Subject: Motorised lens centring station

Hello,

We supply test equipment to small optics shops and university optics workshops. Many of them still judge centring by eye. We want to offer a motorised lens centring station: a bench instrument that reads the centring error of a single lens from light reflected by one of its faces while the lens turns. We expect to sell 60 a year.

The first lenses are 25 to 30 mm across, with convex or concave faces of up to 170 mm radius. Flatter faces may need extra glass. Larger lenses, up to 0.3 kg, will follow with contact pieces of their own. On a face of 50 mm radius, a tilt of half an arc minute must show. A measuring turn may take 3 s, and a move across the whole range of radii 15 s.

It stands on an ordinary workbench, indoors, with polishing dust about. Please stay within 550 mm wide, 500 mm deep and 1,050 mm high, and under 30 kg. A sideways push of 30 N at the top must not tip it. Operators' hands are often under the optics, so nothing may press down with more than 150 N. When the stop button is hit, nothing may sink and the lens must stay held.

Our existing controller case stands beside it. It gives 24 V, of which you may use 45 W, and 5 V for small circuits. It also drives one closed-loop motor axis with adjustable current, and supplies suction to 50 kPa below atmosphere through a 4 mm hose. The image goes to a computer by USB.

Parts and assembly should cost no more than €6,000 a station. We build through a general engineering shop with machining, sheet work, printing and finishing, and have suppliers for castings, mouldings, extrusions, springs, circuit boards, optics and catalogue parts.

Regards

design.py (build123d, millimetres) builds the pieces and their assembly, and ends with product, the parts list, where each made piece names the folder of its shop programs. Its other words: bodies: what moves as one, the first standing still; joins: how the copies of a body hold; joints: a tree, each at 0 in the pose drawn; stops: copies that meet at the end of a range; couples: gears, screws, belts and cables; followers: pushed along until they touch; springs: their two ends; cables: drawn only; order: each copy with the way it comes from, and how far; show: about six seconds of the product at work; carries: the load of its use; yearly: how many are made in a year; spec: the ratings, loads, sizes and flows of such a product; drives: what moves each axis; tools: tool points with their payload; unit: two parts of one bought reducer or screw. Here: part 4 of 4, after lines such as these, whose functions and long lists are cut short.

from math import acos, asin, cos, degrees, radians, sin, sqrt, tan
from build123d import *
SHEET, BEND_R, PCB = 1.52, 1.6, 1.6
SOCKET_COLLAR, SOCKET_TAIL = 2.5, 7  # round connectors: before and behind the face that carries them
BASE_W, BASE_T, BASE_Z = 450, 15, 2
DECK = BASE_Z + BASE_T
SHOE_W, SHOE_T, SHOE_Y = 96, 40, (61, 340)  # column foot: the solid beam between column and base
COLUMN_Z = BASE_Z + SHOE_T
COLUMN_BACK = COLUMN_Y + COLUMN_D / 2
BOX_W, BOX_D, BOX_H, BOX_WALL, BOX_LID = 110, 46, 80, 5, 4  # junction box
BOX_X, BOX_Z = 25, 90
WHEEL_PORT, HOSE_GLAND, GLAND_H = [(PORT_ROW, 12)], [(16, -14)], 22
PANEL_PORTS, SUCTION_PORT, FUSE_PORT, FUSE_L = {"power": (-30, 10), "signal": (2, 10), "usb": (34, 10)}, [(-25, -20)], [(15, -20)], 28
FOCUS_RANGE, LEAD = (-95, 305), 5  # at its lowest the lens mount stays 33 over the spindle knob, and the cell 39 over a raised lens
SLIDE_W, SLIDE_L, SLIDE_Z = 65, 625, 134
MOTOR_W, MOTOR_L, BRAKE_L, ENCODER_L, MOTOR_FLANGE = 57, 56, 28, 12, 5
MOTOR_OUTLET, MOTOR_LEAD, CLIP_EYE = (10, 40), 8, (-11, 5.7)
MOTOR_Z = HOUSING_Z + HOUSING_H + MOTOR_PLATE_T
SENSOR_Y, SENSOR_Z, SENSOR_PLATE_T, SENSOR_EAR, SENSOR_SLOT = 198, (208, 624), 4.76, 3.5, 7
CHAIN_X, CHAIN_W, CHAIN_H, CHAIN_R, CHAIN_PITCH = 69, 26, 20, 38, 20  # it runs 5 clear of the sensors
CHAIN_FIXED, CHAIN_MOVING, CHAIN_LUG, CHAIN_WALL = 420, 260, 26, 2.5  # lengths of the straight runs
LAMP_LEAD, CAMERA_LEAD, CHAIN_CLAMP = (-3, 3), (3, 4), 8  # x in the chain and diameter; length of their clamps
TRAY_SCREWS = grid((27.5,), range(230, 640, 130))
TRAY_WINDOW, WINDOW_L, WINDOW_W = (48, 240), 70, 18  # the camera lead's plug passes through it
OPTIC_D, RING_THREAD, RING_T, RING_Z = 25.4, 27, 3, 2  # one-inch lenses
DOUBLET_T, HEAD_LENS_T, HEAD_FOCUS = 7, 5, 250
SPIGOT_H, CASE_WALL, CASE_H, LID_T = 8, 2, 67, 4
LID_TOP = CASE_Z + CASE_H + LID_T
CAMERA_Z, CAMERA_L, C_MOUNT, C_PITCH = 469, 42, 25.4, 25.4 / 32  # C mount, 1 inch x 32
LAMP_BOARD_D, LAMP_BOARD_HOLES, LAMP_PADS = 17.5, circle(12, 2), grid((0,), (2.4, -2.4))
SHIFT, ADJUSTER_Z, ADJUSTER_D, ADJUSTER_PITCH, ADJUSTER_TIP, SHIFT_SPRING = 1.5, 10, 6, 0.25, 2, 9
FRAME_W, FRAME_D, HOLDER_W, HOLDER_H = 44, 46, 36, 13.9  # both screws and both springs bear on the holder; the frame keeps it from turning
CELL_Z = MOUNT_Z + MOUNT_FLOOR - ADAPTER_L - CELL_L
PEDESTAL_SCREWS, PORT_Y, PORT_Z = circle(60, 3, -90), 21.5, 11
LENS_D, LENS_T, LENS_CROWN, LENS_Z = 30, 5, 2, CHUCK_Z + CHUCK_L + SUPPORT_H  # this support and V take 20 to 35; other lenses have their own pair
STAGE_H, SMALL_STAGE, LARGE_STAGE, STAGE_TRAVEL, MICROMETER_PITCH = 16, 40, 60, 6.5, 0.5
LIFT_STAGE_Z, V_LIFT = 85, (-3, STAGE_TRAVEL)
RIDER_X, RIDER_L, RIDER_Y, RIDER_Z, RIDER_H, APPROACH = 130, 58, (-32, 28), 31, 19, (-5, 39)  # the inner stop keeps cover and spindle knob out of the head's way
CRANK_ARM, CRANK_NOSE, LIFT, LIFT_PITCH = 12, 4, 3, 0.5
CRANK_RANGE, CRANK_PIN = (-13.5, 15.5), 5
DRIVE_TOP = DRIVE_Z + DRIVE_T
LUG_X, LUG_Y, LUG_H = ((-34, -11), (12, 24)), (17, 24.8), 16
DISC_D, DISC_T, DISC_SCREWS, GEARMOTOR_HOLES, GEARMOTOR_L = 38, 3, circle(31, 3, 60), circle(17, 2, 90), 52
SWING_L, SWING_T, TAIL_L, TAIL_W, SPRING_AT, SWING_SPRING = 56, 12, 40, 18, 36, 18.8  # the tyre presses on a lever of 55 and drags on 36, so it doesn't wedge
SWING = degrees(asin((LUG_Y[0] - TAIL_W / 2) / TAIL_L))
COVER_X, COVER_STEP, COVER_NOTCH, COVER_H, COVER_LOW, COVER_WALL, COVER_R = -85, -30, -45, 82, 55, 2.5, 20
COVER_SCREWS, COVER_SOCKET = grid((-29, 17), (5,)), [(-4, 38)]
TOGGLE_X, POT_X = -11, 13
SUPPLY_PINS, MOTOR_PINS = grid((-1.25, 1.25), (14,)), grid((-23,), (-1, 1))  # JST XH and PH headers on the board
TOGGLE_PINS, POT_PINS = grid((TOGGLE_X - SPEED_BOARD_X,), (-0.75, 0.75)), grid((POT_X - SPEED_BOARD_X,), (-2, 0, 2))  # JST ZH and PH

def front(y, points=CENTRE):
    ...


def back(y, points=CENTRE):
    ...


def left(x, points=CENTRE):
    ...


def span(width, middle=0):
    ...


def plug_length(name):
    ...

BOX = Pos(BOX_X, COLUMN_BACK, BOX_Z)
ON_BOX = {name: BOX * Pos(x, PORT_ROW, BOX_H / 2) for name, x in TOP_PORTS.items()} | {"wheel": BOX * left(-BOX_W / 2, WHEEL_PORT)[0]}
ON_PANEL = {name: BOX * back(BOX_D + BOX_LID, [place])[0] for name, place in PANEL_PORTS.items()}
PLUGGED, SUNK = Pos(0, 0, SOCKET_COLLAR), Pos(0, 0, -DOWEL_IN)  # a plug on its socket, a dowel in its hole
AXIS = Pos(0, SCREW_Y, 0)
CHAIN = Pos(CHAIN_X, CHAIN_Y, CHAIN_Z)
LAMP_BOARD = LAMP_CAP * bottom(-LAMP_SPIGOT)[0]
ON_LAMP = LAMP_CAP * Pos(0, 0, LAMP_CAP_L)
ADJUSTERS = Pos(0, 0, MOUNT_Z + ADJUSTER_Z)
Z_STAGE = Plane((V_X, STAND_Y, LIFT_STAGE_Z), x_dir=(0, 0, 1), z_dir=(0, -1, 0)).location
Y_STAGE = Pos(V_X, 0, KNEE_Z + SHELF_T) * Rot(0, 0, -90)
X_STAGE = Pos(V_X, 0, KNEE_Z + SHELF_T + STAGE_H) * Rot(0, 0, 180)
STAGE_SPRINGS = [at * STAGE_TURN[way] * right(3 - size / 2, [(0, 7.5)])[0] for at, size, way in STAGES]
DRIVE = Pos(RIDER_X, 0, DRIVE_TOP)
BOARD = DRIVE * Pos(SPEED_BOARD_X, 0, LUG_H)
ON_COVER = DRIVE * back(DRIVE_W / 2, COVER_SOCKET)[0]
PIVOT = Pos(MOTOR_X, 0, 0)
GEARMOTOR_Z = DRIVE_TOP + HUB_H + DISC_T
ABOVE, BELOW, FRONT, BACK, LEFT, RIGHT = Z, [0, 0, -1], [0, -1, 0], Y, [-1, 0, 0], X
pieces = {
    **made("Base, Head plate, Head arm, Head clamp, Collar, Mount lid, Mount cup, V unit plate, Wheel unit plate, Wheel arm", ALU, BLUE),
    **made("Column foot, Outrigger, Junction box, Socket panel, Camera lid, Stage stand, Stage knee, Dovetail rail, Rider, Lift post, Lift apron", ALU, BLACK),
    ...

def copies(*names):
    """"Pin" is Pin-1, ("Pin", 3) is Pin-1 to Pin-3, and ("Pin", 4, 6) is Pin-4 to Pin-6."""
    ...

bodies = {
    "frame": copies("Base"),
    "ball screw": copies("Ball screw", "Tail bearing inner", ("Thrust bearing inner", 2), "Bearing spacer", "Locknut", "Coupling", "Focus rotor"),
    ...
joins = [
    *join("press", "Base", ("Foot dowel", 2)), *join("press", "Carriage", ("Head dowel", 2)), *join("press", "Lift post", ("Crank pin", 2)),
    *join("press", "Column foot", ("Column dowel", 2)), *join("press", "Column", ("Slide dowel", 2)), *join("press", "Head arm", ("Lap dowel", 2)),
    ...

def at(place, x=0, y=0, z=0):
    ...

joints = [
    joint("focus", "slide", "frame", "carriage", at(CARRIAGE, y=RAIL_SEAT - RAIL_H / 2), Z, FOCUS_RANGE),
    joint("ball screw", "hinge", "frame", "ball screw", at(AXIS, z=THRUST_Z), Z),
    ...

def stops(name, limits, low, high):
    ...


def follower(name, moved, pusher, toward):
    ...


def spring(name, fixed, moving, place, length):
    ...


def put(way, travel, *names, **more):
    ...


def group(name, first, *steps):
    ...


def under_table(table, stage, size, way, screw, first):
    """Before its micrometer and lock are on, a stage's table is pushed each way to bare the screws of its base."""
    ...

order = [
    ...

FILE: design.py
    put(ABOVE, 15, "Motor plug", "Upper limit plug", "Lower limit plug", "Small plug-2", "USB plug"), put(LEFT, 15, "Supply plug-2"),

    put(ABOVE, 20, "Pedestal"), put(ABOVE, 45, ("Pedestal screw", 3)), put(BACK, 20, "Hose barb"),
    group("stem", "Suction stem", put(ABOVE, 10, "Chuck O-ring-1")),
    put(ABOVE, 30, "@stem"),
    group("sleeve", "Height sleeve", put(BELOW, 35, "Lock ring")),
    put(ABOVE, 30, "@sleeve"),
    group("support", "Lens support", put(BELOW, 10, "Chuck O-ring-2")),
    put(ABOVE, 15, "@support"),

    group("stand", "V unit plate", put(ABOVE, 20, "Stage stand"), put(BELOW, 30, ("Stand bolt", 3))),
    put(ABOVE, 20, "@stand"), put(ABOVE, 25, ("V unit bolt", 4)),
    put(FRONT, 30, "Height stage base", "Height stage table", "Height stage spring"), *under_table("Height stage table-1", Z_STAGE, LARGE_STAGE, FRONT, "Height stage screw", 1),
    put(ABOVE, 20, "Micrometer sleeve-1", "Micrometer thimble-1"), put(ABOVE, 50, ("Micrometer screw", 2)), put(LEFT, 15, "Stage lock-1"),
    put(FRONT, 30, "Stage knee"), put(FRONT, 20, ("Knee screw", 4)),
    put(ABOVE, 90, "Cross stage base", "Cross stage table", "Cross stage spring"), *under_table("Cross stage table-1", Y_STAGE, SMALL_STAGE, ABOVE, "Stage screw", 1),
    put(FRONT, 20, "Micrometer sleeve-2", "Micrometer thimble-2"), put(FRONT, 50, ("Micrometer screw", 3, 4)), put(RIGHT, 10, "Stage lock-2"),
    put(ABOVE, 90, "Stage base", "Stage table", "Stage spring"), *under_table("Stage table-1", X_STAGE, SMALL_STAGE, ABOVE, "Stage screw", 5),
    put(LEFT, 20, "Micrometer sleeve-3", "Micrometer thimble-3"), put(LEFT, 50, ("Micrometer screw", 5, 6)), put(FRONT, 15, "Stage lock-3"),
    put(ABOVE, 15, ("Arm guide screw", 4)), put(ABOVE, 15, "V arm"), put(ABOVE, 15, "Thumb screw"), put(ABOVE, 15, "V plate"), put(ABOVE, 15, ("V plate screw", 2)),

    put(ABOVE, 20, "Wheel unit plate"), put(ABOVE, 25, ("Wheel unit bolt", 4)), put(ABOVE, 20, "Dovetail rail"), put(ABOVE, 25, ("Dovetail bolt", 3)),
    group("wheel arm", "Wheel arm",
          put(ABOVE, 20, "Wheel bearing inner-1", "Wheel bearing outer-1"), put(ABOVE, 15, "Wheel spacer"), put(ABOVE, 15, "Wave washer"),
          put(ABOVE, 15, "Wheel bearing inner-2", "Wheel bearing outer-2"),
          put(BELOW, 30, "Wheel spindle"), put(ABOVE, 15, "Spindle knob"), put(BELOW, 25, "Drive wheel"), put(RIGHT, 25, "Wheel set screw"), put(BELOW, 10, "Tyre")),
    group("hub", "Pivot hub", put(BELOW, 15, "Pulley bearing inner", "Pulley bearing outer")),
    group("gearmotor", "Motor disc", put(ABOVE, 20, "Gearmotor", "Gearmotor shaft"), put(BELOW, 20, ("Gearmotor screw", 2))),
    group("cover", "Drive cover",
          put(BACK, 15, "Supply socket-1"), put(FRONT, 10, "Socket nut"), put(BELOW, 75, "Toggle switch", "Potentiometer"),
          put(ABOVE, 20, "Switch nut", "Potentiometer nut"), put(ABOVE, 20, "Toggle cap", "Speed knob")),
    group("wheel unit", "Rider",
          put(ABOVE, 20, "Lift post"), put(BELOW, 30, ("Post bolt", 2)), put(ABOVE, 30, "Lift crank"), put(BACK, 40, ("Crank pin", 2)), put(RIGHT, 30, "Lift screw"),
          put(FRONT, 40, "Lift rail", "Lift block"), put(FRONT, 30, ("Lift rail screw", 2)),
          put(FRONT, 20, "Lift apron"), put(FRONT, 30, ("Apron screw", 4), ("Lift stop screw", 2)),
          put(ABOVE, 20, "Drive plate"), put(ABOVE, 40, ("Drive plate screw", 3)),
          put(ABOVE, 50, "@wheel arm"), put(ABOVE, 30, "@hub"), put(BACK, 35, "Arm spring"), put(BACK, 15, "Pressure screw"),
          put(BELOW, 45, "Drive pulley"), put(ABOVE, 20, "@gearmotor"), put(ABOVE, 65, ("Disc screw", 3)), put(RIGHT, 30, "Pulley set screw"),
          {"put": copies("Belt"), "in_place": "wound"},
          put(ABOVE, 70, "Speed board"), put(ABOVE, 20, ("Speed board screw", 4)),
          put(ABOVE, 90, "@cover"), put(FRONT, 15, ("Cover screw", 2)), put(BACK, 15, ("Cover screw", 3, 4))),
    put(RIGHT, 200, "@wheel unit"), put(ABOVE, 12, ("Rider stop screw", 2)), put(FRONT, 25, "Clamp screw"), put(BACK, 15, "Supply plug-1"),

    group("bracket", "Head plate", put(FRONT, 15, "Head arm"), put(BACK, 30, ("Arm bolt", 4)),
          put(ABOVE, 30, ("Lap dowel", 2)), put(ABOVE, 50, "Head clamp"), put(ABOVE, 45, ("Lap bolt", 4))),
    put(FRONT, 20, "@bracket"), put(FRONT, 30, ("Head plate screw", 4)),
    group("camera lid", "Camera lid", put(BELOW, 25, "Camera socket"), put(ABOVE, 15, "Lid nut")),
    group("collimator", "Tube",
          put(BELOW, 20, "Collimator doublet"), put(BELOW, 15, "Retaining ring-1"), put(ABOVE, 20, "Collar"), put(ABOVE, 15, "Splitter housing"),
          put(ABOVE, 50, "Splitter cube"), put(ABOVE, 25, "Focus sleeve"), put(BACK, 15, "Sleeve set screw"), put(ABOVE, 15, "Camera"),
          put(ABOVE, 60, "Camera housing"), put(ABOVE, 25, "Micro plug"), put(ABOVE, 15, "@camera lid"), put(BACK, 15, ("Housing screw", 4))),
    put(ABOVE, 10, "Pivot ball"), put(ABOVE, 150, "@collimator"), put(ABOVE, 20, ("Jack screw", 2), ("Collar screw", 2)),
    put([-sqrt(0.5), -sqrt(0.5), 0], 30, ("Tube set screw", 2)),
    group("lamp cap", "Lamp cap", put(RIGHT, 15, "Small socket-1"), put(LEFT, 20, "Lead bush"), put(LEFT, 10, "Lamp board"), put(LEFT, 15, ("Lamp board screw", 2))),
    group("lamp", "Condenser tube",
          put(LEFT, 10, "Reticle"), put(RIGHT, 35, "Diffuser"), put(RIGHT, 35, "Green glass"), put(RIGHT, 25, "Condenser lens"), put(RIGHT, 20, "@lamp cap")),
    put(RIGHT, 25, "Lamp barrel"), put(RIGHT, 25, "@lamp"), put(BACK, 15, "Barrel set screw"), put(RIGHT, 15, "Small plug-1"), put(ABOVE, 15, "Camera plug"),
    group("lens mount", "Mount cup",
          put(ABOVE, 20, "Cross slide"), put(ABOVE, 20, "Lens holder"), put(ABOVE, 15, "Mount lid"), put(ABOVE, 20, ("Mount screw", 4)),
          put(LEFT, 25, "Centring screw-1"), put(FRONT, 25, "Centring screw-2"), put(RIGHT, 25, "Centring spring-1"), put(BACK, 25, "Centring spring-2"),
          put(RIGHT, 15, "Preload screw-1"), put(BACK, 15, "Preload screw-2"), put(ABOVE, 15, ("Ball plunger", 2)), put(BELOW, 20, "Lens adapter")),
    put(BELOW, 15, "@lens mount"), put(BACK, 30, "Mount set screw-1"), put(LEFT, 30, "Mount set screw-2"),
    group("lens cell", "Lens cell", put(BELOW, 20, "Head lens"), put(BELOW, 15, "Retaining ring-2")),
    put(BELOW, 15, "@lens cell"),
    put(ABOVE, 20, "Reference lens"),
]


def lead(d, finish, *runs):
    """A cable through runs of (body, (point, direction), ...)."""
    return {"d": d, "finish": finish, "through": [[body, list(point), list(way)] for body, *points in runs for point, way in points]}


def through_chain(dx):
    return [("carriage", (at(CHAIN, dx, -CHAIN_R, CHAIN_MOVING + CHAIN_CLAMP + 4), BELOW), (at(CHAIN, dx, -CHAIN_R, CHAIN_MOVING - CHAIN_PITCH), BELOW)),
            ("chain loop", (at(CHAIN, dx, -CHAIN_R), BELOW), (at(CHAIN, dx, 0, -CHAIN_R), BACK), (at(CHAIN, dx, CHAIN_R), ABOVE)),
            ("frame", (at(CHAIN, dx, CHAIN_R, CHAIN_FIXED + CHAIN_CLAMP), ABOVE))]


def on_axis(place, z, sign):
    """A point on a connector's axis, where a cable runs outward (1) or inward (-1)."""
    return at(place, z=z), list(place.z_axis.direction * sign)


def from_plug(socket, name):
    return on_axis(socket * PLUGGED, plug_length(name), 1)


def to_box(name):
    return on_axis(ON_BOX[name] * PLUGGED, plug_length(name), -1)


def in_box(d, source, target):
    """A bundle of cores from a connector of the panel to a socket of the box."""
    return lead(d, CORE, ("frame", on_axis(ON_PANEL[source], -SOCKET_TAIL, -1), on_axis(ON_BOX[target], -SOCKET_TAIL, 1)))


def through_tray(dz, y, dx=0):
    x, z = TRAY_WINDOW
    return [((x + dx, y, z + dz + 40), BELOW), ((x + dx, COLUMN_BACK, z + dz), (0, 0.7, -0.7))]


def to_board(*points, pin):
    """A single core that ends on a pin of the speed board."""
    return lead(1.2, CORE, ("drive", *points, (at(BOARD, *pin, PCB), BELOW)))


def spare_turn(k):
    """A turn of the k-th core round the inside of the cover: the board is plugged with the cover held up."""
    z = LUG_H + 14 + 1.3 * k
    return [(at(DRIVE, -2, -19, z), LEFT), (at(DRIVE, -24, -19, z), LEFT), (at(DRIVE, -33, -12, z), BACK), (at(DRIVE, -24, -6, z), RIGHT)]


SENSOR_X = SLIDE_W / 2 + SENSOR_PLATE_T + SENSOR_SLOT
FUSE = BOX * back(BOX_D + BOX_LID, FUSE_PORT)[0]
CAMERA_TOP = CAMERA_Z + CAMERA_L
JACKET, GREY, CORE = "black rubber", "#a9adb6 plastic", "red plastic"

# Supply rails, all from the controller, which stands in a case of its own:
#   24 V 6 A motor rail, behind the latching stop button: closed-loop focus driver (to 2.8 A a phase),
#     brake output (0.17 A) and wheel output (0.26 A stalled), each limited to 2 A
#   24 V 0.2 A sensor rail, 5 V 0.1 A encoder rail, 5 V 30 mA dimmed lamp rail; USB 5 V 0.5 A from the computer; suction to 50 kPa from the controller's pump
# The focus driver is limited to 0.3 A upward (145 N), which leaves 115 N for a hand under the bearing block, and to 0.2 A downward, so that the head presses
# with 130 N at most, its weight included. At 0.1 mm of following error it stops and backs off; the encoder keeps the height.
# Panel socket, from the controller: motor phases, brake and wheel supply.   Signal socket: encoder, sensors and lamp.   USB socket 2: the computer.
# Motor socket: focus motor and brake, 6 x 0.5 mm2, and encoder, 3 shielded pairs, in one cable. The brake closes when the stop button cuts the motor rail.
# Upper and lower limit socket: the sensors, 3 x 0.14 mm2 each, to the controller's normally closed inputs.
# Small sockets: lamp board, 2 x 0.14 mm2 through the chain.   USB socket 1: camera, through the chain.
# Supply sockets: speed board, 2 x 0.34 mm2 behind the panel's T500 mA fuse. On the board a resettable fuse (holds 0.1 A, trips at 0.2 A)
#   cuts off a stalled gear motor; toggle switch and PWM transistor follow it.
cables = [
    lead(MOTOR_LEAD, JACKET, ("frame", (at(AXIS, MOTOR_OUTLET[0], MOTOR_W / 2 + 4, MOTOR_Z + MOTOR_OUTLET[1]), BACK), ((24, 250, 830), (0.35, 0.2, -0.9)), ((48, 274, 730), BELOW),
                              *[((x + CLIP_EYE[0], COLUMN_BACK + SHEET + CLIP_EYE[1], z), BELOW) for x, z in TRAY_SCREWS[::-1]], to_box("motor"))),
    lead(3, JACKET, ("frame", ((SENSOR_X, SENSOR_Y + 9, SENSOR_Z[1]), BACK), ((43, 230, SENSOR_Z[1] - 30), BELOW), *through_tray(20, 236, -2), to_box("upper"))),
    lead(3, JACKET, ("frame", ((SENSOR_X, SENSOR_Y + 9, SENSOR_Z[0]), BACK), ((TRAY_WINDOW[0], COLUMN_BACK, SENSOR_Z[0]), BACK), to_box("lower"))),
    lead(LAMP_LEAD[1], JACKET, ("carriage", from_plug(ON_LAMP, "lamp"), ((134, 14, 408), (0, 0.4, -0.9)), ((112, 100, 322), (-0.3, 0.95, 0)),
                     ((92, 120, 362), ABOVE), ((116, 126, 396), RIGHT), ((134, 132, 364), BELOW), ((116, 150, 332), (-0.5, 0.85, 0)),  # a turn of spare length
                     ((108, 176, 375), ABOVE), ((88, 180, 410), LEFT)),
         *through_chain(LAMP_LEAD[0]), ("frame", ((54, 250, 557), (-0.8, -0.6, 0)), ((43, 244, 541), BELOW), *through_tray(0, 244, -2), to_box("lamp"))),
    lead(CAMERA_LEAD[1], GREY, ("carriage", ((0, 18, LID_TOP + 12.5), BACK), ((0, 42, 515), BELOW), ((24, 66, 402), (0.4, 0.3, -0.85)), ((64, 115, 358), (0.7, 0.7, 0)),
                   ((110, 168, 388), ABOVE), ((91, 178, 406), LEFT)),
         *through_chain(CAMERA_LEAD[0]), ("frame", ((60, 250, 561), (-0.9, -0.45, 0)), ((47, 242, 541), BELOW), *through_tray(-14, 246, 2), to_box("usb"))),
    # The camera's flat lead hangs in a fold behind it, so that it is plugged in with the lid held aside
    lead(0.5, GREY, ("carriage", ((0, 4, CAMERA_TOP + 3), BACK), ((0, 15.5, CAMERA_TOP), BELOW), ((0, 15.5, CAMERA_TOP - 28), BELOW), ((0, 17.5, CAMERA_TOP - 30), BACK),
                     ((0, 19.5, CAMERA_TOP - 28), ABOVE), ((0, 19.5, CAMERA_TOP), ABOVE), ((0, 8, CAMERA_TOP + 8), FRONT), ((0, 0, LID_TOP - LID_T - SOCKET_COLLAR), ABOVE))),
    lead(4, JACKET, ("drive", from_plug(ON_COVER, "wheel")),
         ("frame", ((120, 92, 90), BELOW), ((70, 100, COLUMN_Z + 4), LEFT), ((-15, 100, COLUMN_Z + 3), LEFT), ((-46, 104, 75), ABOVE), ((-46, 170, 132), BACK),
          ((-68, COLUMN_BACK + 4, BOX_Z + WHEEL_PORT[0][1]), BACK), to_box("wheel"))),
    lead(4, JACKET, ("frame", ((0, PORT_Y + 9, DECK + PORT_Z), BACK), ((-6, SHOE_Y[0], COLUMN_Z + 4), (-0.4, 0.9, 0.2)), ((-45, 82, COLUMN_Z + 4), LEFT), ((-78, 92, 75), ABOVE),
                     ((-58, 165, 134), (0.1, 1, 0)), ((-70, COLUMN_BACK - 4, BOX_Z + HOSE_GLAND[0][1]), BACK), (at(BOX, -BOX_W / 2 - GLAND_H, *HOSE_GLAND[0]), RIGHT),
                     (at(BOX, 8 - BOX_W / 2, *HOSE_GLAND[0]), RIGHT), on_axis(BOX * back(BOX_D + BOX_LID, SUCTION_PORT)[0], -13, 1))),  # suction hose
    in_box(4, "power", "motor"), in_box(1.5, "power", "wheel"), in_box(4, "usb", "usb"),
    *[in_box(2, "signal", name) for name in ("motor", "upper", "lower", "lamp")],
    lead(1.5, CORE, ("frame", on_axis(ON_PANEL["power"], -SOCKET_TAIL, -1), (at(FUSE, -5.25, 0, 8 - FUSE_L), RIGHT))),
    lead(1.5, CORE, ("frame", on_axis(FUSE, -FUSE_L, -1), (at(BOX, 0, 13, -5), (-0.9, 0, 0.45)), on_axis(ON_BOX["wheel"], -SOCKET_TAIL, 1))),
    *[lead(1, CORE, ("carriage", (at(ON_LAMP, 0, -y / 2, -SOCKET_TAIL), LEFT), (at(LAMP_BOARD, x, y), LEFT))) for x, y in LAMP_PADS],
    *[to_board((at(ON_COVER, x, 0, -SOCKET_TAIL), FRONT), (at(DRIVE, x, 0, COVER_SOCKET[0][1]), FRONT), *spare_turn(k), pin=(x, y)) for k, (x, y) in enumerate(SUPPLY_PINS, 3)],
    *[to_board((at(DRIVE, TOGGLE_X, 5 * y, COVER_LOW - 17), BELOW), (at(DRIVE, 8 + y, -9, LUG_H + 12), FRONT), *spare_turn(k), pin=(x, y)) for k, (x, y) in enumerate(TOGGLE_PINS, -2)],
    *[to_board((at(DRIVE, POT_X, 2 * y, COVER_LOW - 15), BELOW), *spare_turn(k), pin=(x, y)) for k, (x, y) in enumerate(POT_PINS)],
    *[to_board((at(PIVOT, 0, 9 * y, GEARMOTOR_Z + GEARMOTOR_L - 1), RIGHT), (at(PIVOT, 17, 2 * y, GEARMOTOR_Z + 32), BELOW), pin=(x, y)) for x, y in MOTOR_PINS],
]

LENS_RADIUS = ((LENS_D - 1) ** 2 / 4 + LENS_CROWN**2) / (2 * LENS_CROWN)
ON_CROWN = round(LENS_Z + LENS_T + LENS_CROWN + HEAD_FOCUS - (CELL_Z + RING_Z + RING_T + HEAD_LENS_T / 2))
ON_CENTRE = round(ON_CROWN - LENS_RADIUS)

product = {
    "name": "Motorised lens centring station",
    "yearly": 60,
    "pieces": pieces,
    "bodies": bodies,
    "joins": joins,
    "joints": joints,
    "stops": [
        *stops("head lens x", span(2 * SHIFT), *[("Cross slide", "Mount cup")] * 2),
        *stops("head lens y", span(2 * SHIFT), *[("Lens holder", "Cross slide")] * 2),
        *stops("v height", V_LIFT, ("Stage knee", "V unit plate"), ("Stage lock-1", "Height stage base")),
        *stops("v across", span(2 * STAGE_TRAVEL), *[("Stage lock-2", "Cross stage base")] * 2),
        *stops("v along", span(2 * STAGE_TRAVEL), *[("Stage lock-3", "Stage base")] * 2),
        *stops("wheel approach", APPROACH, ("Rider", "Rider stop screw-1"), ("Rider", "Rider stop screw-2")),
        *stops("wheel height", span(2 * LIFT), ("Drive plate", "Lift post"), ("Lift stop screw", "Lift post")),
        {"joint": "crank", "at": CRANK_RANGE[1], "between": copies("Lift crank", "Crank pin-2")},
        *stops("arm swing", span(2 * SWING), *[("Wheel arm", "Drive plate")] * 2),
    ],
    "couples": [
        {"follows": "ball screw", "drive": "focus", "ratio": -360 / LEAD, "between": copies("Ball screw", "Ball nut"), "unit": True},
        {"follows": "chain loop", "drive": "focus", "ratio": 0.5, "cable": True},
        {"follows": "wheel", "drive": "pulley", "between": copies("Drive wheel", "Drive pulley"), "belt": "Belt-1"},
        {"follows": "lens.turn", "drive": "wheel", "between": copies("Reference lens", "Tyre"), "friction": True},
    ],
    "followers": [
        follower("head lens x", "Lens holder", "Centring screw-1", -1),
        follower("head lens y", "Lens holder", "Centring screw-2", -1),
        follower("v height", "Micrometer thimble-1", "Height stage base", -1),
        follower("v across", "Micrometer thimble-2", "Cross stage base", 1),
        follower("v along", "Stage table", "Micrometer thimble-3", -1),
        follower("crank", "Lift crank", "Lift screw", -1),
        follower("wheel height", "Drive plate", "Lift crank", -1),
    ],
    "springs": [
        spring("Centring spring-1", "carriage", "head lens", ADJUSTERS * left(HOLDER_W / 2 + SHIFT_SPRING)[0], SHIFT_SPRING),
        spring("Centring spring-2", "carriage", "head lens", ADJUSTERS * front(HOLDER_W / 2 + SHIFT_SPRING)[0], SHIFT_SPRING),
        spring("Height stage spring-1", "frame", "knee", STAGE_SPRINGS[0], LARGE_STAGE - 8),
        spring("Cross stage spring-1", "knee", "y table", STAGE_SPRINGS[1], SMALL_STAGE - 8),
        spring("Stage spring-1", "y table", "x table", STAGE_SPRINGS[2], SMALL_STAGE - 8),
        spring("Arm spring-1", "drive", "wheel arm", PIVOT * front(SWING_SPRING, [(SPRING_AT, DRIVE_TOP + SWING_T / 2)])[0], SWING_SPRING),
    ],
    "drives": [
        {"joint": "focus", "by": copies("Focus motor", "Focus rotor"), "rated": 145, "peak": 145, "speed": 30, "brake": True},  # as the driver is limited
        {"joint": "pulley", "by": copies("Gearmotor", "Gearmotor shaft"), "rated": 0.12, "peak": 0.4, "speed": 240},  # 32 rpm at the lens
    ],
    "tools": [{"on": "Lens cell-1", "at": [0, 0, CELL_Z], "payload_kg": 0.3}],
    "cables": cables,
    "order": order,
    "carries": [{"on": copies("Lens support"), "newtons": 3}],
    "show": [
        {"move": {"focus": 240, "rider clamp": 180}, "seconds": 1.5},  # the head goes up and the nest opens for the next lens
        {"move": {"wheel approach": 25, "x micrometer": -2880}, "seconds": 0.7},
        {"move": {"wheel approach": 0, "x micrometer": 0}, "seconds": 0.7},
        {"move": {"focus": ON_CROWN, "rider clamp": 0}, "seconds": 1},  # it finds the crown of the lens
        {"move": {"focus": ON_CENTRE}, "seconds": 0.5},  # and then its centre of curvature
        {"move": {"pulley": 450, "x knob": 360, "y knob": -360}, "seconds": 2, "steady": True},  # one turn of the lens
        {"move": {"focus": 0, "x knob": 0, "y knob": 0}, "seconds": 0.5},
    ],
    "spec": {
        "grams": 21000,
        "size": [BASE_W, None, MOTOR_Z + MOTOR_L + BRAKE_L + ENCODER_L],
        "volts": 24,
        "watts": 45,
        "mates": [["Motor plate-1", "NEMA 23"]],
        "work": [{"drive": "lift screw", "by": "finger", "out": "wheel height", "travel": 2 * LIFT, "newtons": 12}],
        "flows": [{"of": "air", "bar": -0.5, "in": [0, 0, LENS_Z - 4], "out": [0, PORT_Y + 8, DECK + PORT_Z], "bore": 1.8}],
    },
}
